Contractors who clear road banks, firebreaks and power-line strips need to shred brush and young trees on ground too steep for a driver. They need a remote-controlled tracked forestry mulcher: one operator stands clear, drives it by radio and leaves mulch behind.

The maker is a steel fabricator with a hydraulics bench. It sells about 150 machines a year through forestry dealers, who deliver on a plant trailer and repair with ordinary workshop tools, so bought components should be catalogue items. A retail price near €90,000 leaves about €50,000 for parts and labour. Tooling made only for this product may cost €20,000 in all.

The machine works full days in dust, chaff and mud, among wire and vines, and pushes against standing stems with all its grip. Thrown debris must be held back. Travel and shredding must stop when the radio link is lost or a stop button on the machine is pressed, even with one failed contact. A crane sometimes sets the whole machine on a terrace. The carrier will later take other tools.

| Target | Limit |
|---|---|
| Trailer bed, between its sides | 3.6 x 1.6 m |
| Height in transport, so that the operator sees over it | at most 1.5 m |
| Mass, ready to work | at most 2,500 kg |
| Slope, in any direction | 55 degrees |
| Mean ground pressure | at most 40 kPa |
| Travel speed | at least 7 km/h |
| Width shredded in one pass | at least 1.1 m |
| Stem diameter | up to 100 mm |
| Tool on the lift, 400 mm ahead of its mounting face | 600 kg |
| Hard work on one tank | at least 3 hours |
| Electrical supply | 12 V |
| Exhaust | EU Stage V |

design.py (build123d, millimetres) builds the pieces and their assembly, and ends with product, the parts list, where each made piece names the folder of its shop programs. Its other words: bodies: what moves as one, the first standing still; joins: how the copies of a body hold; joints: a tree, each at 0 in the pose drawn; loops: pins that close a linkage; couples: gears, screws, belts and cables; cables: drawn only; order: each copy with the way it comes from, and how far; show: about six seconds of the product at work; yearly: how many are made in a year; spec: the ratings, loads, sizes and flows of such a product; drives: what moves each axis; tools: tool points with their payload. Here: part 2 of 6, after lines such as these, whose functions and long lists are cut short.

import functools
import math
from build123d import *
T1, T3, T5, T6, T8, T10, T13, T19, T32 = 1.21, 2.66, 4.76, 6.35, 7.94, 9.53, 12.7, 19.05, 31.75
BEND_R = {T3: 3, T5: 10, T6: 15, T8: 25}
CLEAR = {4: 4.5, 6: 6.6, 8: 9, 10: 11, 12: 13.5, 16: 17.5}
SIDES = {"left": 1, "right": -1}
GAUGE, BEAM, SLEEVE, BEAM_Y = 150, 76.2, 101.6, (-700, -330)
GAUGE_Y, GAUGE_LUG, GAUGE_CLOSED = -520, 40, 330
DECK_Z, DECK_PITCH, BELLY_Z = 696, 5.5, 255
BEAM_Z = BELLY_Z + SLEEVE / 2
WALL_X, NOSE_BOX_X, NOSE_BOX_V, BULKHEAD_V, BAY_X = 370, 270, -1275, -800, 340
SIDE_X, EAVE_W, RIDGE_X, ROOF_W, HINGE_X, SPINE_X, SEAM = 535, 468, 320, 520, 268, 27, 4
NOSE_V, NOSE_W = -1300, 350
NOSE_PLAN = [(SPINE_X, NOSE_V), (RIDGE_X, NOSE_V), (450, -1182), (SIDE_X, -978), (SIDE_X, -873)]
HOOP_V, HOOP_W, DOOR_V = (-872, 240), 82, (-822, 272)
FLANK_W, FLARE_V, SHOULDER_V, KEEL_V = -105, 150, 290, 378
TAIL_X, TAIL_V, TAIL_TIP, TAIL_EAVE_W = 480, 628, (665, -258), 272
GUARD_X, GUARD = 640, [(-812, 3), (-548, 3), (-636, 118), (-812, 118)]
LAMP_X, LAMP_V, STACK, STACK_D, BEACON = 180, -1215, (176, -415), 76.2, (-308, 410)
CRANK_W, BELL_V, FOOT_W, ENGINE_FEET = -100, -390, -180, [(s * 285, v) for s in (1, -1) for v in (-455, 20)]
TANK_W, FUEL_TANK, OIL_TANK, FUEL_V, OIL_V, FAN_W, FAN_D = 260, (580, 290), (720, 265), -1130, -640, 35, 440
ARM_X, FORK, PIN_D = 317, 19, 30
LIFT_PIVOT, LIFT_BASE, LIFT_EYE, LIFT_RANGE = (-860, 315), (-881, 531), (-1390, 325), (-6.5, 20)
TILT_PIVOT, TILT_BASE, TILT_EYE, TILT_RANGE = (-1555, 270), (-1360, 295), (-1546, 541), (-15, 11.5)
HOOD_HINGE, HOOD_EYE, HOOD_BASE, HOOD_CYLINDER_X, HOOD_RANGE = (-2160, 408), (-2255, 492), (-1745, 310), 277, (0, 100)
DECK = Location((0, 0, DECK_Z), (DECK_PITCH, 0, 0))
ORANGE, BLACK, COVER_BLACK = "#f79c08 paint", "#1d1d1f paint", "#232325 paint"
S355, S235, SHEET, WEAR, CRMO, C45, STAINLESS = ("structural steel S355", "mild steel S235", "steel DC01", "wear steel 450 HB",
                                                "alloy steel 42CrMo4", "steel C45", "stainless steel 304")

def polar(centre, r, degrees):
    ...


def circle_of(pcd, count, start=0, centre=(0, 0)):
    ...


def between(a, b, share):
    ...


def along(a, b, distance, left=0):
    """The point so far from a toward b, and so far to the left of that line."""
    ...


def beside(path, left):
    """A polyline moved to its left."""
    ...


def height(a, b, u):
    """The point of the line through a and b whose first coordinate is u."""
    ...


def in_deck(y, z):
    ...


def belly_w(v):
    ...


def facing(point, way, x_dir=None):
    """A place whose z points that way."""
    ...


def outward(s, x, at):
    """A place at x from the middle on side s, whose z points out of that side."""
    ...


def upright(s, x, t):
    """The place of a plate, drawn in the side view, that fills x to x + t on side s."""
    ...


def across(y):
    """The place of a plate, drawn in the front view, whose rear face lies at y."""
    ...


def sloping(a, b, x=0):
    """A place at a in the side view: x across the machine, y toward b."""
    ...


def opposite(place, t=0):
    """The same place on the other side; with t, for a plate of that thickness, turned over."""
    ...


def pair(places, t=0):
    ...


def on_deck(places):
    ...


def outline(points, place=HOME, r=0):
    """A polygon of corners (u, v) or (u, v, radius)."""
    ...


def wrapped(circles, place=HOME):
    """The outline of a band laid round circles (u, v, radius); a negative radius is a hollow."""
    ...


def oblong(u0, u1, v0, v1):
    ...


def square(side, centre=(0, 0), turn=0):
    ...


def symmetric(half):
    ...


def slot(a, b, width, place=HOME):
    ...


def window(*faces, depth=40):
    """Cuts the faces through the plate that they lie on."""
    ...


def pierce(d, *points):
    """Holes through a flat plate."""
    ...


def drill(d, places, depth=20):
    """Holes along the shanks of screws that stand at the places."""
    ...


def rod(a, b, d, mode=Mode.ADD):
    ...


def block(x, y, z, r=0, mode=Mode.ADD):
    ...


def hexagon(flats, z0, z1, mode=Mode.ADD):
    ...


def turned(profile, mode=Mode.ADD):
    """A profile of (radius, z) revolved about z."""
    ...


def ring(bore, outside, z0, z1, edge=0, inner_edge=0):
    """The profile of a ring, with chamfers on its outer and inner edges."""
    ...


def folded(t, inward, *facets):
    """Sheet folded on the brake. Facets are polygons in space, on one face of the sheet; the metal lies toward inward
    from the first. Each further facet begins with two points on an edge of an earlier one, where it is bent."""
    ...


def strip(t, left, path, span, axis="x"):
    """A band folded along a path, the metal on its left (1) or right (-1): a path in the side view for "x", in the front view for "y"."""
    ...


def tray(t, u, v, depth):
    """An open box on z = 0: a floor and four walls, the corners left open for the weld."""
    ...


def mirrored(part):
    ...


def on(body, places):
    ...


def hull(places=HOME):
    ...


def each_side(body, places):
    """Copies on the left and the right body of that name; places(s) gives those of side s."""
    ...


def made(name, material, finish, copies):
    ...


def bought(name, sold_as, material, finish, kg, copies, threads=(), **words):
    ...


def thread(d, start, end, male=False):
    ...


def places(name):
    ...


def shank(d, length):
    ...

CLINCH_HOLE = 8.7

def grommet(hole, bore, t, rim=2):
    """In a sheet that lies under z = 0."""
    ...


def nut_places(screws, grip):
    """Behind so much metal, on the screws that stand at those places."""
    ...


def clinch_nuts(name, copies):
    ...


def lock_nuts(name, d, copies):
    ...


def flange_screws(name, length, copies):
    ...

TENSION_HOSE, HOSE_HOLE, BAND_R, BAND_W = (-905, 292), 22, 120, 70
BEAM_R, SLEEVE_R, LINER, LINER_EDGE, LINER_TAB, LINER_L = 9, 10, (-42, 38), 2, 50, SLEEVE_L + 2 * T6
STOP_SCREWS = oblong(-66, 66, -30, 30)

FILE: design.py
# ---------------------------------------------------------------- hull

KEEPER_REACH = 50
KEEPER_TURN = {LIFT_PIVOT: 90, LIFT_BASE: -70, LIFT_EYE: -50, TILT_PIVOT: 100, TILT_BASE: -120, TILT_EYE: -115, HOOD_HINGE: 35}


def keeper_bolt(pin):
    return polar(pin, KEEPER_REACH, KEEPER_TURN[pin])


KEEL, CHIN_W = (KEEL_V, belly_w(KEEL_V)), -262
NOSE_BOX = [(NOSE_BOX_X, BULKHEAD_V), (NOSE_BOX_X, NOSE_BOX_V + 45), (NOSE_BOX_X - 45, NOSE_BOX_V)]
TRAVEL_HOSES, WALL_HOLE = (-612, 420), 84
EAR_V, EAR_X, NOSE_BOSS_D, PIN_BORE, HULL_PINS = (-975, -825), WALL_X - T6, 70, PIN_D + 0.05, (LIFT_PIVOT, LIFT_BASE)


def nose_floor(x, v):
    return x, *height((BULKHEAD_V, belly_w(BULKHEAD_V)), (NOSE_BOX_V, CHIN_W), v)


@made("Belly", S355, ORANGE, hull())
def make_belly():
    front = (BULKHEAD_V, belly_w(BULKHEAD_V))
    with BuildPart() as p:
        folded(T6, (0, 0, -1), [(WALL_X, *front), (WALL_X, *KEEL), (-WALL_X, *KEEL), (-WALL_X, *front)],
               [(WALL_X, *KEEL), (-WALL_X, *KEEL), (-TAIL_X, *TAIL_TIP), (TAIL_X, *TAIL_TIP)],
               [nose_floor(*at) for at in [(-NOSE_BOX_X, BULKHEAD_V), *symmetric(NOSE_BOX)[:-1]]])
        drill(30, [Pos(0, 250, belly_w(250) + 5) * Rot(-DECK_PITCH, 0, 0)])  # drain
    return p.part


@made("Hull wall", S355, ORANGE, hull([upright(s, WALL_X - T6, T6) for s in SIDES.values()]))
def make_hull_wall():
    front, heel, half = EAR_V[1], KEEL_V - 12, SLEEVE / 2 + 0.2
    with BuildPart() as p:
        extrude(outline([(front, -T6), (front, belly_w(front)), (heel, belly_w(heel)), (KEEL_V + 2, KEEL[1] + 14), (SHOULDER_V - 20, -T6)]), T6)
        pierce(6, *[in_deck(y + u, BEAM_Z + z) for y in BEAM_Y for u, z in STOP_SCREWS])
        pierce(WALL_HOLE, in_deck(*TRAVEL_HOSES))
        window(outline([in_deck(GAUGE_Y + u, BEAM_Z + z) for u, z in oblong(-55, 55, -38, 54)], r=25))
        window(*[outline([in_deck(y + u, BEAM_Z + z) for u, z in oblong(-half, half, -SLEEVE, half)], r=SLEEVE_R) for y in BEAM_Y])
    return p.part


# The lift's pins lie in thick ears and bosses, which are bored in line when the hull is welded: 57 MPa at the relief valve.
def lift_ear(bore):
    front, rear = EAR_V
    with BuildPart() as p:
        extrude(outline([(front, -T6), (front, belly_w(front), 45), (rear, belly_w(rear)), (rear, -T6)]), T19)
        pierce(bore, *[in_deck(*pin) for pin in HULL_PINS])
        pierce(6, *[in_deck(*keeper_bolt(pin)) for pin in HULL_PINS])
    return p.part


@made("Lift ear", S355, ORANGE, hull([upright(s, EAR_X, T19) for s in SIDES.values()]))
def make_lift_ear():
    return lift_ear(PIN_BORE)


def nose_boss(bore):
    with BuildPart() as p:
        turned(ring(bore, NOSE_BOSS_D, 0, T19))
    return p.part


@made("Nose boss", S355, ORANGE, each_side("hull", lambda s: [outward(s, NOSE_BOX_X - T19, pin) for pin in HULL_PINS]))
def make_nose_boss():
    return nose_boss(PIN_BORE)


@made("Hull flank left", S355, ORANGE, hull())
def make_hull_flank_left():
    knuckle, shoulder, keel = (WALL_X, FLARE_V, FLANK_W), (SIDE_X, SHOULDER_V, -T6), (WALL_X, *KEEL)
    with BuildPart() as p:
        folded(T5, (1, 0, -1), [(WALL_X, BULKHEAD_V, FLANK_W), knuckle, shoulder, (SIDE_X, BULKHEAD_V + 70, -T6)],
               [knuckle, shoulder, keel], [shoulder, keel, (TAIL_X, *TAIL_TIP)])
    return p.part


@made("Hull flank right", S355, ORANGE, hull())
def make_hull_flank_right():
    return mirrored(make_hull_flank_left())


NOSE_PORTS = [facing((x, NOSE_BOX_V, -62), (0, -1, 0)) for x in (137, -137)]


@made("Nose box", S355, ORANGE, hull())
def make_nose_box():
    plan = symmetric(NOSE_BOX)
    with BuildPart() as p:
        folded(T6, (-1, 0, 0), *[[(*a, -T6), nose_floor(*a), nose_floor(*b), (*b, -T6)] for a, b in zip(plan, plan[1:])])
        drill(NOSE_BOSS_D + 0.4, pair([outward(1, NOSE_BOX_X, in_deck(*pin)) for pin in HULL_PINS]))
        drill(HOSE_HOLE, NOSE_PORTS)  # the tilt cylinder's hoses
    return p.part


@made("Bulkhead", S355, ORANGE, hull([across(BULKHEAD_V + T6) * Pos(s * (NOSE_BOX_X + WALL_X - 2 * T6) / 2, 0) for s in SIDES.values()]))
def make_bulkhead():
    half = (WALL_X - NOSE_BOX_X) / 2
    with BuildPart() as p:
        extrude(outline(oblong(-half, half, belly_w(BULKHEAD_V), -T6)), T6)
    return p.part


# What stands on the deck, and its bolts
BATTERY, VALVES, CONTROLLER, RECEIVER = (-436, 55), (-410, -310), (440, 150), (400, -350)
TANK_EARS = {FUEL_TANK: (356, 90), OIL_TANK: (382, 70)}
tank_bolts = lambda size, v: [(s * TANK_EARS[size][0], v + d * TANK_EARS[size][1]) for s in (1, -1) for d in (1, -1)]
TANK_BOLTS = tank_bolts(FUEL_TANK, FUEL_V) + tank_bolts(OIL_TANK, OIL_V)
BATTERY_BOLTS = [(BATTERY[0], BATTERY[1] + d) for d in (-158, 158)]
VALVE_BOLTS = [(VALVES[0] + u, VALVES[1] + d) for u in (-30, 30) for d in (-166, 166)]
CONTROLLER_BOLTS = [(CONTROLLER[0], CONTROLLER[1] + d) for d in (-72, 72)]
RECEIVER_BOLTS = [(RECEIVER[0], RECEIVER[1] + d) for d in (-52, 52)]
LIFT_PORTS = [(s * ARM_X, v) for s in (1, -1) for v in (-984, -942)]


@made("Deck", S355, ORANGE, hull(Pos(0, 0, -T6)))
def make_deck():
    rim = beside(NOSE_PLAN, -8)[1:4]
    rear = HOOP_V[1] + HOOP_W
    with BuildPart() as p:
        extrude(outline(symmetric([*((*at, 20) for at in rim), (SIDE_X + 8, SHOULDER_V, 10), (SIDE_X - 2, rear), (BAY_X, rear), (BAY_X, BULKHEAD_V + 10, 30),
                                   (120, BULKHEAD_V + 10, 20), (120, -965, 20)])), T6)
        pierce(6, *TANK_BOLTS, *BATTERY_BOLTS, *VALVE_BOLTS, *CONTROLLER_BOLTS, *RECEIVER_BOLTS)
        pierce(HOSE_HOLE, *LIFT_PORTS)
    return p.part


@bought("Hose grommet", "open rubber grommet 22 x 16 for 6 mm plate", "rubber EPDM", "black rubber", 0.004, hull([Pos(*at) for at in LIFT_PORTS] + NOSE_PORTS), flexible=True)
def make_hose_grommet():
    return grommet(HOSE_HOLE, 16, T6, 1.2)


@bought("Wall grommet", "open rubber grommet 84 x 78 for 6 mm plate", "rubber EPDM", "black rubber", 0.015, each_side("hull", lambda s: outward(s, WALL_X, TRAVEL_HOSES)), flexible=True)
def make_wall_grommet():
    return grommet(WALL_HOLE, 78, T6)


BUMPER_D, BUMPER_L = 50.8, 2 * TAIL_X
BUMPER_AT = along(TAIL_TIP, KEEL, -BUMPER_D / 2, T6 / 2)


@made("Bumper", S355, ORANGE, hull(outward(1, -TAIL_X, BUMPER_AT)))
def make_bumper():
    with BuildPart() as p:
        turned(ring(BUMPER_D - 2 * T5, BUMPER_D, 0, BUMPER_L))
    return p.part


@made("Bumper cap", S355, ORANGE, hull([outward(s, TAIL_X, BUMPER_AT) for s in SIDES.values()]))
def make_bumper_cap():
    with BuildPart() as p:
        turned(ring(0, BUMPER_D - T5, 0, T5))
    return p.part


MOUNT_D, MOUNT_H, MOUNT_PILOT, REBOUND_H = 75, 50, 38, 30
SHELF_W = FOOT_W - MOUNT_H - T13


@made("Engine shelf", S355, ORANGE, hull([facing((x, v, SHELF_W), (0, 0, 1), (x, 0, 0)) for x, v in ENGINE_FEET]))
def make_engine_shelf():
    reach = WALL_X - T6 - ENGINE_FEET[0][0]
    with BuildPart() as p:
        extrude(wrapped([(0, 0, 45), (reach, -70, 0), (reach, 70, 0)]), T13)
        pierce(MOUNT_PILOT + 0.4, (0, 0))
    return p.part


@made("Shelf gusset", S355, ORANGE, hull([facing((math.copysign(WALL_X - T6, x), v + math.copysign(T8 / 2, -x), SHELF_W), (0, x, 0), (-x, 0, 0)) for x, v in ENGINE_FEET]))
def make_shelf_gusset():
    with BuildPart() as p:
        extrude(outline([(0, -12), (12, 0), (38, 0), (38, -10), (10, -70), (0, -70)]), T8)
    return p.part


# Hoops and spine: the covers lie on them.
ARCH = [(SIDE_X, 0), (SIDE_X, EAVE_W), (RIDGE_X, ROOF_W), (-RIDGE_X, ROOF_W), (-SIDE_X, EAVE_W), (-SIDE_X, 0)]
HOOP = beside(ARCH, T3)


def on_side(v, w, s=1):
    return outward(s, SIDE_X, (v, w))


def on_roof(x, v):
    return Pos(x, v, ROOF_W)


def on_shoulder(distance, v, sunk=0):
    a, b = ARCH[1], ARCH[2]
    x, w = along(a, b, distance, sunk)
    return facing((x, v, w), (b[1] - a[1], 0, a[0] - b[0]), (0, 1, 0))


ROOF_SCREWS = [[on_roof(x, v) for x in (215, 85, -85, -215)] for v in (DOOR_V[0] + 15, DOOR_V[1] - 15)]
PANEL_SCREWS = [on_side(DOOR_V[1] - 15, 171), on_side(DOOR_V[1] - 15, 415), on_shoulder(110, DOOR_V[1] - 15)]

GUARD_TOP_SCREW = on_side(HOOP_V[0] + 14, 120)
HOOP_BOLTS = pair([on_side(HOOP_V[1] + HOOP_W - 12, w) * Pos(0, 0, -T3) for w in (50, 115)])


def hoop(v, screws):
    with BuildPart() as p:
        strip(T6, 1, HOOP, (v, v + HOOP_W), "y")
        drill(6, screws)
    return p.part


@made("Front hoop", S355, ORANGE, hull())
def make_front_hoop():
    return hoop(HOOP_V[0], ROOF_SCREWS[0] + pair([GUARD_TOP_SCREW]))


@made("Rear hoop", S355, ORANGE, hull())
def make_rear_hoop():
    return hoop(HOOP_V[1], ROOF_SCREWS[1] + PANEL_SCREWS + HOOP_BOLTS)


flange_screws("Hoop bolt", 10, hull(HOOP_BOLTS))


EYE_V = (HOOP_V[0] + 26, HOOP_V[1] + HOOP_W - 26)


@made("Hoop web", S355, ORANGE, hull([across(v + T6 / 2) for v in EYE_V]))
def make_hoop_web():
    outer, inner = beside(HOOP, T6), beside(HOOP, T6 + 36)
    with BuildPart() as p:
        extrude(outline([outer[0], *((*at, BEND_R[T6] + 2) for at in outer[1:-1]), outer[-1], inner[-1], *((*at, 30) for at in inner[-2:0:-1]), inner[0]]), T6)
    return p.part


@made("Hoop knee", S355, ORANGE, hull(pair([across(EYE_V[0] + T6 / 2 + T8)], T8)))
def make_hoop_knee():  # leads the front lifting eye's pull over the deck into the lift ear and the nose box
    heel, toe, high = HOOP[0][0] - T6 - 14, NOSE_BOX_X - 25, 170
    with BuildPart() as p:
        extrude(outline([(heel, 0), (heel, high), (heel - 22, high), (toe, 20), (toe, 0)]), T8)
        pierce(26, STRUT_FOOT)  # the gas strut's screw and its key pass here
    return p.part


@made("Lifting eye", S355, ORANGE, hull(pair([on_shoulder(55, v, T3) * Rot(90, 0, 0) * Pos(0, 0, -T13 / 2) for v in EYE_V], T13)))
def make_lifting_eye():
    with BuildPart() as p:
        extrude(outline([(-22, 0), (22, 0), (22, 74, 14), (-22, 74, 14)]), T13)
        pierce(22, (0, 50))
    return p.part


@made("Eye gusset", S355, ORANGE, hull(pair([on_shoulder(55 + T13 / 2, v, T3) * Location(Plane.YZ) * Pos(0, 0, -T6 / 2) for v in EYE_V], T6)))
def make_eye_gusset():
    with BuildPart() as p:
        extrude(outline([(0, 0), (70, 0), (70, 5), (8, 30), (0, 30)]), T6)
    return p.part


KNEE, BROW = (NOSE_V, NOSE_W), (NOSE_PLAN[-1][1], ROOF_W)
SPINE = beside([(NOSE_V, 0), KNEE, BROW], -T3)
SPINE_HALF = 76


def on_nose(x, v):
    return sloping(height(KNEE, BROW, v), BROW, x)


SPINE_FRONT_SCREWS = [facing((60, NOSE_V, w), (0, -1, 0)) for w in (57, 305)]
SPINE_TOP_SCREWS = [on_nose(60, v) for v in (-1090, -905)]


@made("Nose spine", S355, ORANGE, hull())
def make_nose_spine():
    with BuildPart() as p:
        strip(T6, -1, [*SPINE[:2], height(SPINE[1], SPINE[2], HOOP_V[0] - 2.4)], (-SPINE_HALF, SPINE_HALF))
        drill(6, pair(SPINE_FRONT_SCREWS + SPINE_TOP_SCREWS))
    return p.part


@made("Spine cap", S355, ORANGE, hull())
def make_spine_cap():
    with BuildPart() as p:
        strip(T6, 1, [SPINE[0], SPINE[1], height(SPINE[1], SPINE[2], HOOP_V[0] - 4)], (4 - SPINE_X, SPINE_X - 4))
    return p.part


CAP_FACE, SPINE_FOOT, PEG_D, PEG_L = SPINE[0][0] - T6, (44, 16), 12.7, 45


@made("Spine foot", S355, ORANGE, hull(across(CAP_FACE)))
def make_spine_foot():
    with BuildPart() as p:
        extrude(outline(oblong(-SPINE_FOOT[0] / 2, SPINE_FOOT[0] / 2, 0, SPINE_FOOT[1])), T5)
    return p.part


@made("Spine peg", S235, ORANGE, hull(across(CAP_FACE) * Pos(0, 310)))
def make_spine_peg():
    with BuildPart() as p:
        turned(ring(0, PEG_D, 0, PEG_L))
    return p.part


def on_nose_wall(facet, distance, w):
    a, b = NOSE_PLAN[facet:facet + 2]
    return facing((*along(a, b, distance), w), (b[1] - a[1], a[0] - b[0], 0), (0, 0, -1))


TAB_REACH = 22
NOSE_FOOT_SCREWS = [on_nose_wall(0, 255, TAB_REACH), on_nose_wall(2, 95, TAB_REACH)]
NOSE_REAR_SCREWS = [outward(1, SIDE_X, (HOOP_V[0] - TAB_REACH, w)) for w in (45, 410)]
sill_screw = lambda v: facing((SIDE_X, v, TAB_REACH), (1, 0, 0), (0, 0, -1))
GUARD_SCREWS, SILL_SCREWS = [sill_screw(v) for v in (-760, -640)], [sill_screw(v) for v in (-455, -20)]
DECK_TABS, HOOP_TABS = pair(NOSE_FOOT_SCREWS + GUARD_SCREWS) + SILL_SCREWS, pair(NOSE_REAR_SCREWS)


@made("Cover tab", S355, ORANGE, hull([at * Pos(0, 0, -T3 - T6) for at in DECK_TABS + HOOP_TABS]))
def make_cover_tab():
    with BuildPart() as p:
        extrude(wrapped([(0, 0, 13), (TAB_REACH, -16, 0), (TAB_REACH, 16, 0)]), T6)
        pierce(6, (0, 0))
    return p.part


# Tail: two side frames, an end frame and two rafters carry the cooler and its covers.
TAIL_START = HOOP_V[1] + HOOP_W
TAIL_PLAN = (SIDE_X - T3 - 1, TAIL_START), (TAIL_X - 6, TAIL_V)
TAIL_L = math.dist(*TAIL_PLAN)
TAIL_SIDE = facing((*TAIL_PLAN[0], 0), (TAIL_PLAN[1][1] - TAIL_PLAN[0][1], TAIL_PLAN[0][0] - TAIL_PLAN[1][0], 0),
                   (TAIL_PLAN[1][0] - TAIL_PLAN[0][0], TAIL_PLAN[1][1] - TAIL_PLAN[0][1], 0))
TAIL_RIM = [(1.2, -22), (TAIL_L, -226), (TAIL_L, TAIL_EAVE_W - 6), (1.2, EAVE_W - 16)]
TAIL_SIDE_SCREWS = [(42, -18), (42, 168), (42, 390), (TAIL_L - 30, -172), (TAIL_L - 30, 0), (TAIL_L - 30, 250)]
TAIL_ROOF = (TAIL_START + 3, ROOF_W - 10), (TAIL_V + 12, TAIL_EAVE_W + 34)
TAIL_ROOF_SCREWS = [sloping(between(*TAIL_ROOF, share), TAIL_ROOF[1], x) for x in (200, -200) for share in (0.2, 0.85)]
RAFTER_TOP = height(*(at[::-1] for at in beside(TAIL_ROOF, -T3)), ROOF_W - T3 - T6)[::-1]  # under the rear hoop
RAFTER = along(RAFTER_TOP, beside(TAIL_ROOF, -T3)[1], 0, -T6), height(*beside(TAIL_ROOF, -T3 - T6), TAIL_V + T6)
COOLER_X, COOLER_W, COOLER_EAR = 335, (-205, 272), 6  # the cooler passes through the end frame, and hangs on it by its ears
COOLER_BOLTS, GRILLE_SCREWS = ([(s * x, w) for s in (1, -1) for w in (-165, FAN_W, 235)] for x in (COOLER_X + 25, 425))


@made("Tail side frame", S355, ORANGE, hull(pair([TAIL_SIDE * Pos(0, 0, -T6)], T6)))
def make_tail_side_frame():
    with BuildPart() as p:
        extrude(outline(TAIL_RIM), T6)
        window(outline([(62, 10), (TAIL_L - 50, -125), (TAIL_L - 50, 240), (62, 355)], r=20))
        pierce(6, *TAIL_SIDE_SCREWS)
    return p.part


@made("Tail end frame", S355, ORANGE, hull(across(TAIL_V + T6)))
def make_tail_end_frame():
    foot = height(KEEL, TAIL_TIP, TAIL_V + T6)[1]
    with BuildPart() as p:
        extrude(outline(symmetric([(TAIL_X - 22, foot), (TAIL_X - 6, -226), (TAIL_X - 6, TAIL_EAVE_W - 8), (RIDGE_X, RAFTER[1][1])])), T6)
        window(outline(oblong(-COOLER_X - 3, COOLER_X + 3, COOLER_W[0] - 3, COOLER_W[1] + 3), r=6))
        pierce(8, *COOLER_BOLTS)
        pierce(6, *GRILLE_SCREWS)
    return p.part


@made("Tail rafter", S355, ORANGE, hull([sloping(*RAFTER, x) for x in (200, -200)]))
def make_tail_rafter():
    with BuildPart() as p:
        extrude(outline(oblong(-20, 20, 0, math.dist(*RAFTER))), T6)
        pierce(6, *[(0, (sloping(*RAFTER).inverse() * at).position.Y) for at in TAIL_ROOF_SCREWS[:2]])
    return p.part


BEACON_AT = Pos(*BEACON, ROOF_W - T3 + T6)
BEACON_LEAD = sloping(height(*TAIL_ROOF, BEACON[1] + 15), TAIL_ROOF[1], BEACON[0] + 30)
CAGE_SCREWS, BEACON_SCREWS = circle_of(150, 3, 30), circle_of(96, 3, 90)


@made("Beacon shelf", S355, ORANGE, hull(BEACON_AT * Pos(0, 0, -T6)))
def make_beacon_shelf():
    front = DOOR_V[1] + SEAM - BEACON[1]
    with BuildPart() as p:
        extrude(wrapped([(0, 0, 92), (-45, front, 0), (85, front, 0)]), T6)
        pierce(6, *CAGE_SCREWS, *BEACON_SCREWS)
        pierce(18, (0, 0))
    return p.part


# ---------------------------------------------------------------- covers

def nose_top(x, v):
    """The point of the nose's lid over x, v."""
    return x, v, height(KNEE, BROW, v)[1] - max(x - LID_PLAN[1][0], 0) * (ROOF_W - EAVE_W) / (SIDE_X - RIDGE_X)


LID_PLAN = beside(NOSE_PLAN, T3)
LID_SCREWS = [on_nose_wall(facet, distance, nose_top(*along(*NOSE_PLAN[facet:facet + 2], distance))[2] - 32) for facet, distance in ((0, 150), (1, 88), (2, 95))]
LAMP_AT, LAMP_LEAD, GROMMET_D = on_nose(LAMP_X, LAMP_V), Pos(0, 75), 13
FILLER_AT, FILLER_D = on_nose(255, -1040), 50  # the fuel goes in through the left lid, far from the exhaust
SLOPE = Plane(facing(nose_top(*LID_PLAN[1]), (Vector(nose_top(*LID_PLAN[2])) - Vector(nose_top(*LID_PLAN[1]))).cross(Vector(nose_top(*LID_PLAN[3])) - Vector(nose_top(*LID_PLAN[1]))))).z_dir
MAT_SCREWS = [facing(nose_top(*at), SLOPE) for at in ((500, -905), (450, -1062), (345, -1235))]
CLIP_SCREW, CLIP_T = opposite(on_nose_wall(1, 36, 300)), 2
LAMP_SCREWS = [LAMP_AT * Pos(x, 28, -T3) * Rot(180, 0, 0) for x in (-45, 45)]


def nose_wall(vents):
    tops = [nose_top(*at)[2] - 8 for at in NOSE_PLAN]
    with BuildPart() as p:
        folded(T3, (0, 1, 0), *[[(*a, 1), (*a, top), (*b, next_top), (*b, 1)] for a, b, top, next_top in zip(NOSE_PLAN, NOSE_PLAN[1:], tops, tops[1:])])
        drill(CLEAR[6], SPINE_FRONT_SCREWS + NOSE_FOOT_SCREWS + NOSE_REAR_SCREWS + LID_SCREWS, 5)
        if vents:
            drill(11, [on_nose_wall(*column, 130 + 20 * row + 10 * (k % 2)) for k, column in enumerate(((0, 261), (0, 277), (1, 16))) for row in range(8)], 5)
            drill(CLINCH_HOLE, [opposite(CLIP_SCREW)], 5)
    return p.part


@made("Nose wall left", SHEET, COVER_BLACK, hull())
def make_nose_wall_left():
    return nose_wall(False)


@made("Nose wall right", SHEET, COVER_BLACK, hull())
def make_nose_wall_right():
    return mirrored(nose_wall(True))


def nose_lid(filler):
    rim, crease = [Vector(nose_top(*at)) for at in LID_PLAN], Vector(nose_top(LID_PLAN[1][0], BROW[0]))

    def flange(a, b, start):
        way = (b - a).normalized()
        down = (way * way.Z - Vector(0, 0, 1)).normalized() * 46
        return [a + way * start, b - way * 16, b - way * 16 + down, a + way * start + down]

    with BuildPart() as p:
        folded(T3, (0, 0, -1), [rim[0], rim[1], crease, nose_top(SPINE_X, BROW[0])], [rim[1], crease, *rim[:1:-1]],
               flange(rim[0], rim[1], SPINE_HALF - SPINE_X + 6), flange(rim[1], rim[2], 24), flange(rim[2], rim[3], 16))
        drill(CLINCH_HOLE, LID_SCREWS + MAT_SCREWS, 8)
        drill(CLEAR[6], SPINE_TOP_SCREWS + LAMP_SCREWS, 5)
        drill(GROMMET_D, [LAMP_AT * LAMP_LEAD], 5)
        if filler:
            drill(FILLER_D + 10, [FILLER_AT], 5)
    return p.part


@made("Nose lid left", SHEET, COVER_BLACK, hull())
def make_nose_lid_left():
    return nose_lid(True)


@made("Nose lid right", SHEET, COVER_BLACK, hull())
def make_nose_lid_right():
    return mirrored(nose_lid(False))


SPOUT_L = 50


@bought("Fuel filler", "weld-in flush fuel filler 50, angled spout, locking flap and vented cap with roll-over valve", "steel", COVER_BLACK, 0.6, hull(FILLER_AT))
def make_fuel_filler():
    spout = (FILLER_AT.inverse() * Pos(0, 0, -SPOUT_L) * FILLER_AT).position
    with BuildPart() as p:
        rod(tuple(spout * -0.3), tuple(spout), FILLER_D)
        rod(tuple(spout * -0.3), tuple(spout), FILLER_D - 4, Mode.SUBTRACT)
        split(bisect_by=Plane.XY, keep=Keep.BOTTOM)
        block((-40, 40), (-40, 150), (0, 2), 16)
        block((-33, 33), (-30, 143), (2, 4), 10)
        rod((-22, -33, 3.5), (22, -33, 3.5), 6)  # hinge
        block((-11, 11), (85, 135), (4, 9), 5)  # lock
    return p.part


CLIP_LOOP = CLIP_SCREW * Pos(26, 0, 16)


@bought("Hose clip", "rubber-lined P-clip 26 for M6", "steel and rubber", "zinc steel", 0.02, hull(CLIP_SCREW))
def make_hose_clip():  # holds the hood's hoses at the nose's corner
    with BuildPart() as p:
        rod((26, -8, 16), (26, 8, 16), 32)
        block((-9, 26), (-8, 8), (0, CLIP_T))
        rod((26, -8, 16), (26, 8, 16), 26, Mode.SUBTRACT)
        pierce(CLEAR[6], (0, 0))
    return p.part


flange_screws("Clip screw", 12, hull(CLIP_SCREW * Pos(0, 0, CLIP_T)))
clinch_nuts("Clip nut", hull(nut_places([CLIP_SCREW], T3)))
PANEL_MAT_SCREW = on_side(50, 125)
flange_screws("Mat screw", 10, hull([*pair(MAT_SCREWS), PANEL_MAT_SCREW]))
clinch_nuts("Mat nut", on("hull", nut_places(places("Mat screw"), T3)))
LAMPS = hull([on_nose(s * LAMP_X, LAMP_V) for s in SIDES.values()])


@made("Lamp hood", SHEET, COVER_BLACK, LAMPS)
def make_lamp_hood():
    brow, tail = [(s * 78, 0, 84) for s in (1, -1)], [(s * 78, 130, 0) for s in (1, -1)]
    with BuildPart() as p:
        folded(T3, (0, 0, 1), [*brow, *tail[::-1]], *[[a, b, (s * 102, 0, 0)] for a, b, s in zip(brow, tail, (1, -1))])
    return p.part


LAMP = "LED work lamp bar 12 V 18 W, IP67"


@bought("Lamp", LAMP, "aluminium", BLACK, 0.45, LAMPS, [thread(6, (x, 28, 0), (x, 28, 12)) for x in (-45, 45)])
def make_lamp():
    with BuildPart() as p:
        extrude(outline(oblong(-74, 74, 14, 55), across(40), 10), 32)
        block((-56, 56), (16, 40), (0, 16))
        rod((-78, 24, 32), (78, 24, 32), 11)  # it is aimed on these bolts
        for x in (-45, 45):
            rod((x, 28, 0), (x, 28, 12), 6, Mode.SUBTRACT)
    return p.part


@bought("Lamp lens", LAMP, "PC", "chrome", 0.05, LAMPS)
def make_lamp_lens():
    with BuildPart() as p:
        extrude(outline(oblong(-68, 68, 20, 50), across(8), 7), 5)
        for k in range(6):
            rod((k * 21 - 52.5, 3, 35), (k * 21 - 52.5, 5.5, 35), 17, Mode.SUBTRACT)
    return p.part


@bought("Grommet", "open rubber grommet 13 x 7 for 3 mm sheet", "rubber EPDM", "black rubber", 0.002, [(body, at * LAMP_LEAD) for body, at in LAMPS] + hull(BEACON_LEAD), flexible=True)
def make_grommet():
    return grommet(GROMMET_D, 7, T3, 1.2)


clinch_nuts("Lid nut", hull(nut_places(pair(LID_SCREWS), 2 * T3)))
flange_screws("Lamp screw", 12, hull(pair(LAMP_SCREWS)))
flange_screws("Lid screw", 12, hull(pair(SPINE_TOP_SCREWS)))
flange_screws("Nose screw", 12, hull(pair(SPINE_FRONT_SCREWS + NOSE_FOOT_SCREWS + NOSE_REAR_SCREWS + LID_SCREWS)))

GUARD_NOTCH = [(HOOP_V[0] + SEAM, 134), (-626, 134), (-530, 3)]
DOOR_FRONT = [(DOOR_V[0], EAVE_W), (DOOR_V[0], EAVE_W - 18), (GUARD_NOTCH[0][0], EAVE_W - 18), *GUARD_NOTCH]
DOOR_SEAM = [(-492, 3), (-447, 258), (-226, 258), (-226, 414), (-166, 414), (-166, EAVE_W)]

PANEL_SEAM = [(v + SEAM, w - SEAM * (3 < w < EAVE_W)) for v, w in DOOR_SEAM]
LATCHES = [on_side(-549, 115), on_side(-301, 57, -1)]
SIDE = upright(1, SIDE_X, 0)


def side_cover(side_points, front, rear):
    """A flank that runs over the shoulder to the hinge line."""
    edge = lambda k: [(ARCH[k][0], v, ARCH[k][1]) for v in (front, rear)]
    lip = [(HINGE_X + SEAM / 2, v, ROOF_W) for v in (rear, front)]
    folded(T3, (-1, 0, 0), [(SIDE_X, *at) for at in side_points], edge(1) + edge(2)[::-1], edge(2) + lip)


def shoulder_vent(v0, v1):
    """Rows of slots in an oval field."""
    rows = [(k * 16, 22 * (abs(k) / 3) ** 2) for k in range(-3, 4)]
    window(*[slot((a + 4, u), (b - 4, u), 8, on_shoulder(110, 0)) for u, short in rows
             for a, b in ((v0 + short, (v0 + v1) / 2 - 5), ((v0 + v1) / 2 + 5, v1 - short))], depth=5)


def side_vent():
    drill(11, [on_side(-715 + 17 * column, 205 + 19 * row + 9.5 * (column % 2)) for column in range(14) for row in range(9) if column < 14 - 1.3 * row], 5)


@made("Door left", SHEET, COVER_BLACK, on("left door", DECK))
def make_door_left():
    with BuildPart() as p:
        side_cover([*DOOR_FRONT, *DOOR_SEAM], DOOR_V[0], DOOR_SEAM[-1][0])
        shoulder_vent(-690, -320)
        side_vent()
        drill(22.3, LATCHES[:1], 5)
    return p.part


@made("Door right", SHEET, COVER_BLACK, on("right door", DECK))
def make_door_right():
    with BuildPart() as p:
        side_cover([*DOOR_FRONT, (DOOR_V[1], 3), (DOOR_V[1], EAVE_W)], *DOOR_V)
        shoulder_vent(-690, -320)
        shoulder_vent(-220, 170)
        side_vent()
        drill(22.3, [opposite(LATCHES[1])], 5)
    return mirrored(p.part)


CONSOLE, CONSOLE_SIZE, POCKET, POCKET_SIZE = (-248, 126), (340, 170, 60), (-150, 330), (104, 112, 55)
PANE_T, TAPE_T, WINDOW_HINGE_U, WINDOW_LATCH_U, KNUCKLE_Z, WINDOW_RANGE = 3, 1.1, -178, 196, 9, (0, 100)
WINDOW_AT, WINDOW_T, LEAF_T, LEAF_HOLES = on_side(*CONSOLE), PANE_T + TAPE_T + T3, 5, (-15, 26)
WINDOW_HINGES = [WINDOW_AT * Pos(WINDOW_HINGE_U, w) for w in (-45, 45)]
LEAF_SCREWS, WINDOW_SCREWS = ([at * Pos(u, 0, z + LEAF_T) for at in WINDOW_HINGES] for u, z in zip(LEAF_HOLES, (0, WINDOW_T)))
WINDOW_LATCH_AT = WINDOW_AT * Pos(WINDOW_LATCH_U, 0, WINDOW_T)


@made("Console panel", SHEET, COVER_BLACK, hull())
def make_console_panel():
    with BuildPart() as p:
        side_cover([*PANEL_SEAM[::-1], (DOOR_V[1], 3), (DOOR_V[1], EAVE_W)], PANEL_SEAM[-1][0], DOOR_V[1])
        shoulder_vent(-90, 215)
        window(*[outline(oblong(v - u / 2 + 8, v + u / 2 - 8, w - h / 2 + 8, w + h / 2 - 8), SIDE, 12)
                 for (v, w), (u, h, _) in ((CONSOLE, CONSOLE_SIZE), (POCKET, POCKET_SIZE))], depth=5)
        drill(CLEAR[6], PANEL_SCREWS + SILL_SCREWS, 5)
        drill(CLINCH_HOLE, [*LEAF_SCREWS, PANEL_MAT_SCREW], 10)
        window(slot((WINDOW_LATCH_U, 0), (WINDOW_LATCH_U, 32), 34, WINDOW_AT), depth=5)  # the open tongue passes here
    return p.part


flange_screws("Panel screw", 12, hull(PANEL_SCREWS + SILL_SCREWS))
CONSOLE_AT, POCKET_AT = (outward(1, SIDE_X - T3 - size[2], at) for at, size in ((CONSOLE, CONSOLE_SIZE), (POCKET, POCKET_SIZE)))
DISPLAY_SCREWS, KEY_AT = [(-40 + u, w) for u in (-70, 70) for w in (-35, 35)], (118, -25)


@made("Console tray", SHEET, COVER_BLACK, hull(CONSOLE_AT))
def make_console_tray():
    with BuildPart() as p:
        tray(T3, *CONSOLE_SIZE)
        pierce(CLEAR[6], *DISPLAY_SCREWS)
        pierce(22.3, KEY_AT, (-40, 0))
    return p.part


@made("Stop pocket", SHEET, COVER_BLACK, hull(POCKET_AT))
def make_stop_pocket():
    with BuildPart() as p:
        tray(T3, *POCKET_SIZE)
        pierce(22.3, (0, -12))
    return p.part


# The window swings open to reach the key and the display.
def on_window(places):
    return on("window", on_deck(places))


WINDOW_FRONT, WINDOW_HALF = WINDOW_HINGE_U + 6, 100
WINDOW_HOLES = [tuple((WINDOW_AT.inverse() * at).position) for at in WINDOW_SCREWS]


@made("Window pane", "acrylic", "clear", on_window([WINDOW_AT]))
def make_window_pane():
    with BuildPart() as p:
        extrude(outline(oblong(WINDOW_FRONT, WINDOW_LATCH_U - 20, 6 - WINDOW_HALF, WINDOW_HALF - 6), r=24), PANE_T)
        pierce(CLEAR[6] + 1, *WINDOW_HOLES)
    return p.part


TAPE_W = 15


@bought("Window tape", f"double-sided acrylic foam tape {TAPE_W} x {TAPE_T}, from the roll", "foam", "black rubber", 0.012, on_window([WINDOW_AT * Pos(0, 0, PANE_T)]))
def make_window_tape():  # lets the pane grow and shrink on its steel frame
    def edge(out):
        return outline(oblong(WINDOW_HOLES[0][0] - out, WINDOW_LATCH_U - 28 + out, 16 - WINDOW_HALF - out, WINDOW_HALF - 16 + out), r=16 + out)

    with BuildPart() as p:
        extrude(edge(TAPE_W / 2) - edge(-TAPE_W / 2), TAPE_T)
        pierce(CLEAR[6], *WINDOW_HOLES)
    return p.part


@made("Window frame", SHEET, COVER_BLACK, on_window([WINDOW_AT * Pos(0, 0, PANE_T + TAPE_T)]))
def make_window_frame():
    half = [(WINDOW_FRONT, WINDOW_HALF - 16), (WINDOW_FRONT + 16, WINDOW_HALF), (WINDOW_LATCH_U - 22, WINDOW_HALF), (WINDOW_LATCH_U + 24, 54)]
    with BuildPart() as p:
        extrude(outline([*half, *((u, -w) for u, w in reversed(half))], r=6), T3)
        window(outline(oblong(-140, 160, -74, 74), r=18))
        pierce(CLEAR[6], *WINDOW_HOLES)
        pierce(22.3, (WINDOW_LATCH_U, 0))
    return p.part


WINDOW_HINGE = "screw-on offset hinge 36 x 60, zinc die casting"
on_knuckle = lambda a, b: ((0, a, KNUCKLE_Z), (0, b, KNUCKLE_Z))


@bought("Panel leaf", WINDOW_HINGE, "zinc", BLACK, 0.04, hull(WINDOW_HINGES))
def make_panel_leaf():
    with BuildPart() as p:
        block((-24, 0), (-18, 18), (0, LEAF_T), 3)
        rod(*on_knuckle(-18, 18), 12)
        rod(*on_knuckle(-9.1, 9.1), 12.2, Mode.SUBTRACT)
        rod(*on_knuckle(-18, 18), 5)
        pierce(CLEAR[6], (LEAF_HOLES[0], 0))
    return p.part


@bought("Window leaf", WINDOW_HINGE, "zinc", BLACK, 0.04, on_window(WINDOW_HINGES))
def make_window_leaf():
    with BuildPart() as p:
        block((7, 36), (-18, 18), (WINDOW_T, WINDOW_T + LEAF_T), 3)
        block((0, 8), (-9, 9), (WINDOW_T, WINDOW_T + LEAF_T))
        rod(*on_knuckle(-9, 9), 11.8)
        rod(*on_knuckle(-9, 9), 5.1, Mode.SUBTRACT)
        pierce(CLEAR[6], (LEAF_HOLES[1], 0))
    return p.part


flange_screws("Leaf screw", 12, hull(LEAF_SCREWS))
clinch_nuts("Leaf nut", hull(nut_places(LEAF_SCREWS, LEAF_T + T3)))
flange_screws("Window screw", 20, on_window(WINDOW_SCREWS))
lock_nuts("Window nut", 6, on_window(nut_places(WINDOW_SCREWS, LEAF_T + WINDOW_T)))

SPINE_SCREWS = [on_roof(x, v) for x in (55, -55) for v in (-620, -275, 70)]
STACK_SCREWS = circle_of(112, 3, 90)


def roof_panel(s):
    extrude(outline(oblong(*sorted((s * SPINE_X, s * (HINGE_X - SEAM / 2))), *DOOR_V), r=3), T3)
    pierce(CLEAR[6], *[tuple(at.position) for at in ROOF_SCREWS[0] + ROOF_SCREWS[1] + SPINE_SCREWS if at.position.X * s > 0])


@made("Roof left", SHEET, COVER_BLACK, hull(Pos(0, 0, ROOF_W - T3)))
def make_roof_left():
    with BuildPart() as p:
        roof_panel(1)
        pierce(STACK_D - 4, STACK)
        pierce(CLINCH_HOLE, *[(STACK[0] + x, STACK[1] + v) for x, v in STACK_SCREWS])
    return p.part


@made("Roof right", SHEET, COVER_BLACK, hull(Pos(0, 0, ROOF_W - T3)))
def make_roof_right():
    with BuildPart() as p:
        roof_panel(-1)
    return p.part


@made("Roof spine", S355, ORANGE, hull(Pos(0, 0, ROOF_W - T3 - T6)))
def make_roof_spine():
    with BuildPart() as p:
        extrude(outline(oblong(-SPINE_HALF, SPINE_HALF, HOOP_V[0] + HOOP_W + 2, HOOP_V[1] - 2), r=5), T6)
        pierce(6, *[tuple(at.position) for at in SPINE_SCREWS])
    return p.part


flange_screws("Spine screw", 12, hull(SPINE_SCREWS))
flange_screws("Roof screw", 12, hull(ROOF_SCREWS[0] + ROOF_SCREWS[1]))


# The doors swing up on gas struts, and a quarter-turn latch holds each shut.
DOOR_AXIS, DOOR_RANGE, HINGE_V = (HINGE_X, ROOF_W + 7.5), (0, 70), {1: (-710, -270), -1: (-620, 70)}
DOOR_HINGE = "weld-on flag hinge, knuckles 14 x 40, greased"
doors = lambda places_of: each_side("{} door", lambda s: on_deck(places_of(s)))
HINGES = [facing((s * HINGE_X, v, DOOR_AXIS[1]), (0, s, 0), (s, 0, 0)) for s in SIDES.values() for v in HINGE_V[s]]


def knuckle(way):
    turned([(0, way * 0.1), (7, way * 0.1), (7, way * 31), (3, way * 39), (0, way * 40)])
    block((way * 2.5, way * 20), (3.5, DOOR_AXIS[1] - ROOF_W), (way * 3, way * 30))


@bought("Hinge pin", DOOR_HINGE, "mild steel S235", COVER_BLACK, 0.07, hull(HINGES))
def make_hinge_pin():
    with BuildPart() as p:
        knuckle(-1)
        turned([(0, -1), (4, -1), (4, 22), (5, 22), (5, 26), (0, 26)])
    return p.part


@bought("Hinge socket", DOOR_HINGE, "mild steel S235", COVER_BLACK, 0.05, doors(lambda s: HINGES[:2] if s > 0 else HINGES[2:]))
def make_hinge_socket():
    with BuildPart() as p:
        knuckle(1)
        turned([(0, 0), (4.05, 0), (4.05, 21.9), (5.05, 21.9), (5.05, 26.1), (0, 26.1)], Mode.SUBTRACT)
    return p.part


LATCH_L, WINDOW_LATCH_L, LATCH_PLAY, TONGUE_L, TONGUE_W, TONGUE_RAMP, SPINDLE = 24, 10, 0.6, 45, 22, (3, 28), 8
PANEL_THREAD = lambda male, end: [thread(22, (0, 0, 0), (0, 0, end), male)]
latch_name = lambda grip: f"quarter-turn latch M22 x 1.5, grip {grip}, square key, with friction seal"
latch_at = lambda s: [LATCHES[s < 0]]
plug_thread = lambda grip: [thread(4, (0, 0, 0.2 - grip - T5), (0, 0, 7 - grip))]
TONGUES = (each_side("{} latch", lambda s: DECK * LATCHES[s < 0] * Pos(0, 0, -LATCH_L - T5) * Rot(0, 0, -90 * s))
           + on("window latch", DECK * WINDOW_LATCH_AT * Pos(0, 0, -WINDOW_LATCH_L - T5)))


def latch_body(grip):
    with BuildPart() as p:
        turned([(8, 5), (12, 5), (14, 3), (14, 0), (11, 0), (11, 0.1 - grip), (6.05, 0.1 - grip), (6.05, -2), (8, -2)])
    return p.part


def latch_plug(grip):
    end = 0.2 - grip - T5
    with BuildPart() as p:
        turned([(0, 0), (7.9, 0), (7.9, -1.9), (6, -1.9), (6, -grip), (0, -grip)])
        block((-SPINDLE / 2, SPINDLE / 2), (-SPINDLE / 2, SPINDLE / 2), (end, 4), 1)
        rod((0, 0, end), (0, 0, 7 - grip), 4, Mode.SUBTRACT)
    return p.part


@bought("Latch body", latch_name(LATCH_L), "zinc", "chrome", 0.05, doors(latch_at), PANEL_THREAD(True, 0.1 - LATCH_L))
def make_latch_body():
    return latch_body(LATCH_L)


@bought("Latch plug", latch_name(LATCH_L), "zinc", "chrome", 0.03, each_side("{} latch", lambda s: on_deck(latch_at(s))), plug_thread(LATCH_L))
def make_latch_plug():
    return latch_plug(LATCH_L)


@bought("Window latch body", latch_name(WINDOW_LATCH_L), "zinc", "chrome", 0.03, on_window([WINDOW_LATCH_AT]), PANEL_THREAD(True, 0.1 - WINDOW_LATCH_L))
def make_window_latch_body():
    return latch_body(WINDOW_LATCH_L)


@bought("Window latch plug", latch_name(WINDOW_LATCH_L), "zinc", "chrome", 0.015, on("window latch", DECK * WINDOW_LATCH_AT), plug_thread(WINDOW_LATCH_L))
def make_window_latch_plug():
    return latch_plug(WINDOW_LATCH_L)


def tongue_blank():
    with BuildPart() as p:
        extrude(slot((0, 0), (TONGUE_L - 10, 0), TONGUE_W), T5)
        window(outline(square(SPINDLE + 0.2), r=0.5))
    return p.part


@made("Latch tongue", S235, "zinc steel", TONGUES)
def make_latch_tongue():  # a ramp along each edge draws the door shut
    rise, angle = TONGUE_RAMP
    with BuildPart() as p:
        add(tongue_blank())
        section = symmetric([(TONGUE_W / 2, 0), (TONGUE_W / 2, T5 - rise), (TONGUE_W / 2 - rise / math.tan(math.radians(angle)), T5)])
        extrude(outline(section, upright(1, 0, 0)), 2 * TONGUE_L, both=True, mode=Mode.INTERSECT)
    return p.part


@bought("Tongue screw", "flange button screw M4 x 10, ISO 7380-2, zinc plated", "steel", "zinc steel", 0.002, [(body, at * Rot(180, 0, 0)) for body, at in TONGUES],
        [thread(4, (0, 0, 0), (0, 0, -10), True)])
def make_tongue_screw():
    with BuildPart() as p:
        turned([(0, 0), (4.7, 0), (4.7, 0.8), (3.6, 0.8), (2, 2.2), (0, 2.2)])
        hexagon(2.5, 0.9, 2.2, Mode.SUBTRACT)
        shank(4, 10)
    return p.part


def latch_catch(latch):
    with BuildPart() as p:
        extrude(outline([(-24, 0), (24, 0), (16, latch.position.Z - 28, 6), (-16, latch.position.Z - 28, 6)]), T6)
    return p.part


catch_at = lambda s: hull(upright(s, SIDE_X - LATCH_L + LATCH_PLAY, T6) * Pos(LATCHES[s < 0].position.Y, 0))


@made("Latch catch left", S355, ORANGE, catch_at(1))
def make_latch_catch_left():
    return latch_catch(LATCHES[0])


@made("Latch catch right", S355, ORANGE, catch_at(-1))
def make_latch_catch_right():
    return latch_catch(LATCHES[1])


STRUT_V, STRUT_FOOT, STRUT_TOP, STRUT_EYE = -770, (470, 80), (455, 415), 12
STRUT_OPEN = polar(DOOR_AXIS, math.dist(DOOR_AXIS, STRUT_TOP), DOOR_RANGE[1] + math.degrees(math.atan2(STRUT_TOP[1] - DOOR_AXIS[1], STRUT_TOP[0] - DOOR_AXIS[0])))
STRUT_L = math.dist(STRUT_FOOT, STRUT_TOP)
STRUT_STROKE = math.dist(STRUT_FOOT, STRUT_OPEN) - STRUT_L
gas_strut = lambda newtons: f"self-locking gas strut 8/18, stroke 250, {newtons} N, eye ends"
STRUTS = {"left": ["Light strut tube-1", "Light strut rod-1"], "right": ["Strut tube-1", "Strut rod-1"]}  # the left door has half the right one's weight
strut_at = lambda s: DECK * facing((s * STRUT_FOOT[0], STRUT_V, STRUT_FOOT[1]), (0, -1, 0), (s * (STRUT_TOP[0] - STRUT_FOOT[0]), 0, STRUT_TOP[1] - STRUT_FOOT[1]))
strut_lug = lambda s: facing((0, STRUT_V + T8 * (s > 0), 0), (0, -s, 0), (s, 0, 0))


@made("Strut foot", S355, ORANGE, hull([strut_lug(s) for s in SIDES.values()]))
def make_strut_foot():
    with BuildPart() as p:
        extrude(wrapped([(*STRUT_FOOT, 16), (STRUT_FOOT[0] - 30, 0, 0), (STRUT_FOOT[0] + 30, 0, 0)]), T8)
        pierce(8, STRUT_FOOT)
    return p.part


@made("Strut lug", S355, COVER_BLACK, doors(lambda s: [strut_lug(s)]))
def make_strut_lug():
    with BuildPart() as p:
        extrude(wrapped([(*STRUT_TOP, 16), *((*along(ARCH[1], ARCH[2], distance, T3), 0) for distance in (35, 105))]), T8)
        pierce(8, STRUT_TOP)
    return p.part


def strut_eye(x, way):
    extrude(slot((x, 0), (x + way * 18, 0), 16, Pos(0, 0, 0.15)), STRUT_EYE - 0.3)
    pierce(10.1, (x, 0))


@bought("Strut tube", gas_strut(300), "steel", BLACK, 0.19, on("right strut tube", strut_at(-1)))
def make_strut_tube():
    axis = lambda x: (x, 0, STRUT_EYE / 2)
    with BuildPart() as p:
        strut_eye(0, 1)
        rod(axis(16), axis(STRUT_STROKE + 52), 18)
        rod(axis(29), axis(STRUT_STROKE + 42), 15, Mode.SUBTRACT)
        rod(axis(29), axis(STRUT_STROKE + 52), 8.1, Mode.SUBTRACT)
    return p.part


@bought("Strut rod", gas_strut(300), "steel", "chrome", 0.13, on("right strut rod", strut_at(-1)))
def make_strut_rod():
    axis = lambda x: (x, 0, STRUT_EYE / 2)
    with BuildPart() as p:
        strut_eye(STRUT_L, -1)
        rod(axis(32), axis(STRUT_L - 12), 8)
        rod(axis(32), axis(42), 14.9)
    return p.part


@bought("Light strut tube", gas_strut(150), "steel", BLACK, 0.19, on("left strut tube", strut_at(1)))
def make_light_strut_tube():
    return make_strut_tube()


@bought("Light strut rod", gas_strut(150), "steel", "chrome", 0.13, on("left strut rod", strut_at(1)))
def make_light_strut_rod():
    return make_strut_rod()


@bought("Strut screw", "shoulder screw 10 x 12, M8, hexagon socket", "steel", "blackened steel", 0.02,
        each_side("hull", strut_at) + each_side("{} door", lambda s: strut_at(s) * Pos(STRUT_L, 0, 0)), [thread(8, (0, 0, 0), (0, 0, -11), True)])
def make_strut_screw():
    with BuildPart() as p:
        turned([(0, 0), (5, 0), (5, STRUT_EYE), (8, STRUT_EYE), (8, STRUT_EYE + 7), (0, STRUT_EYE + 7)])
        hexagon(5, STRUT_EYE + 3, STRUT_EYE + 7, Mode.SUBTRACT)
        shank(8, 11)
    return p.part


# Coupler guards
GUARD_PORT = (-700, 66)
COUPLER_PLATE = lambda s: facing((s * (SIDE_X + GUARD_X) / 2, GUARD[0][0], (GUARD[0][1] + GUARD[3][1]) / 2), (0, -1, 0), (1, 0, 0))
BIG_COUPLERS, STUD_L = [(22, 29), (22, -29)], 36  # bulkhead studs: 17 mm of thread stand behind the plate, for the hose's nut
SMALL_COUPLERS = {"left": [(-27, 30), (-27, -30)], "right": [(u, w) for w in (37, 0, -37) for u in (-24, 24)]}


@made("Guard panel", SHEET, COVER_BLACK, hull([upright(s, SIDE_X - T3, T3) for s in SIDES.values()]))
def make_guard_panel():
    (front, top), (knee, _), (rear, foot) = GUARD_NOTCH
    with BuildPart() as p:
        extrude(outline([(front, foot), (front, top - SEAM), (knee - 2, top - SEAM), (rear - 5, foot)], r=2), T3)
        window(slot((GUARD_PORT[0] - 35, GUARD_PORT[1] + 8), (GUARD_PORT[0] + 25, GUARD_PORT[1] + 8), 66))
        pierce(CLEAR[6], *[(at.position.Y, at.position.Z) for at in [*GUARD_SCREWS, GUARD_TOP_SCREW]])
    return p.part


flange_screws("Guard screw", 12, hull(pair(GUARD_SCREWS)))
flange_screws("Guard top screw", 10, hull(pair([GUARD_TOP_SCREW])))


@made("Guard left", SHEET, COVER_BLACK, hull())
def make_guard_left():
    gap = BEND_R[T3] + T3 + 0.5
    wall = lambda a, b: [(GUARD_X, *a), (GUARD_X, *b), (SIDE_X, *b), (SIDE_X, *a)]
    with BuildPart() as p:
        folded(T3, (-1, 0, 0), [(GUARD_X, *at) for at in GUARD], wall(GUARD[3], along(GUARD[2], GUARD[3], gap / 2)),
               wall(along(GUARD[2], GUARD[1], gap / 2), along(GUARD[1], GUARD[2], 3)))
    return p.part


@made("Guard right", SHEET, COVER_BLACK, hull())
def make_guard_right():
    return mirrored(make_guard_left())


def coupler_plate(small, big):
    with BuildPart() as p:
        extrude(outline(oblong(-(GUARD_X - SIDE_X) / 2, (GUARD_X - SIDE_X) / 2, (GUARD[0][1] - GUARD[3][1]) / 2, (GUARD[3][1] - GUARD[0][1]) / 2), r=3), T19)
        pierce(20, *small)
        if big:
            pierce(24, *big)
    return p.part


@made("Coupler plate left", S235, COVER_BLACK, hull(COUPLER_PLATE(1)))
def make_coupler_plate_left():
    return coupler_plate(SMALL_COUPLERS["left"], BIG_COUPLERS)


@made("Coupler plate right", S235, COVER_BLACK, hull(COUPLER_PLATE(-1)))
def make_coupler_plate_right():
    return coupler_plate(SMALL_COUPLERS["right"], [])


def coupler(d, stages):
    """A straight hydraulic fitting: its thread, then hexagons (negative) and barrels of (diameter, length)."""
    with BuildPart() as p:
        shank(d, STUD_L)
        z = 0
        for size, length in stages:
            hexagon(-size, z, z + length) if size < 0 else turned(ring(0, size, z, z + length, 1))
            z += length
    return p.part


coupler_at = lambda s, at: COUPLER_PLATE(s) * Pos(*at, T19)
LINE_COUPLERS = [coupler_at(-1, at) for at in SMALL_COUPLERS["right"][:2]] + [coupler_at(1, SMALL_COUPLERS["left"][0])]  # the hood's two, the rotor motor's drain
CAPPED = [coupler_at(1, SMALL_COUPLERS["left"][1])] + [coupler_at(-1, at) for at in SMALL_COUPLERS["right"][2:]]
SMALL_COUPLER = "flat-face quick coupler 1/2 inch, M20 x 1.5 bulkhead stud, with dust cap"
BIG_COUPLER = "screw coupler 3/4 inch, 350 bar, M24 x 1.5 bulkhead stud, with hose end and tethered cap"
MAIN_COUPLER_L, LINE_COUPLER_L = 245, 150


@bought("Main coupler", BIG_COUPLER, "steel", "zinc steel", 1.5,
        hull([coupler_at(1, at) for at in BIG_COUPLERS]), [thread(24, (0, 0, 0), (0, 0, -STUD_L), True)])
def make_main_coupler():
    return coupler(24, [(-36, 22), (40, 14), (-42, 30), (46, 50), (-38, 24), (30, 10), (-36, 22), (28, 13), (38, 60)])
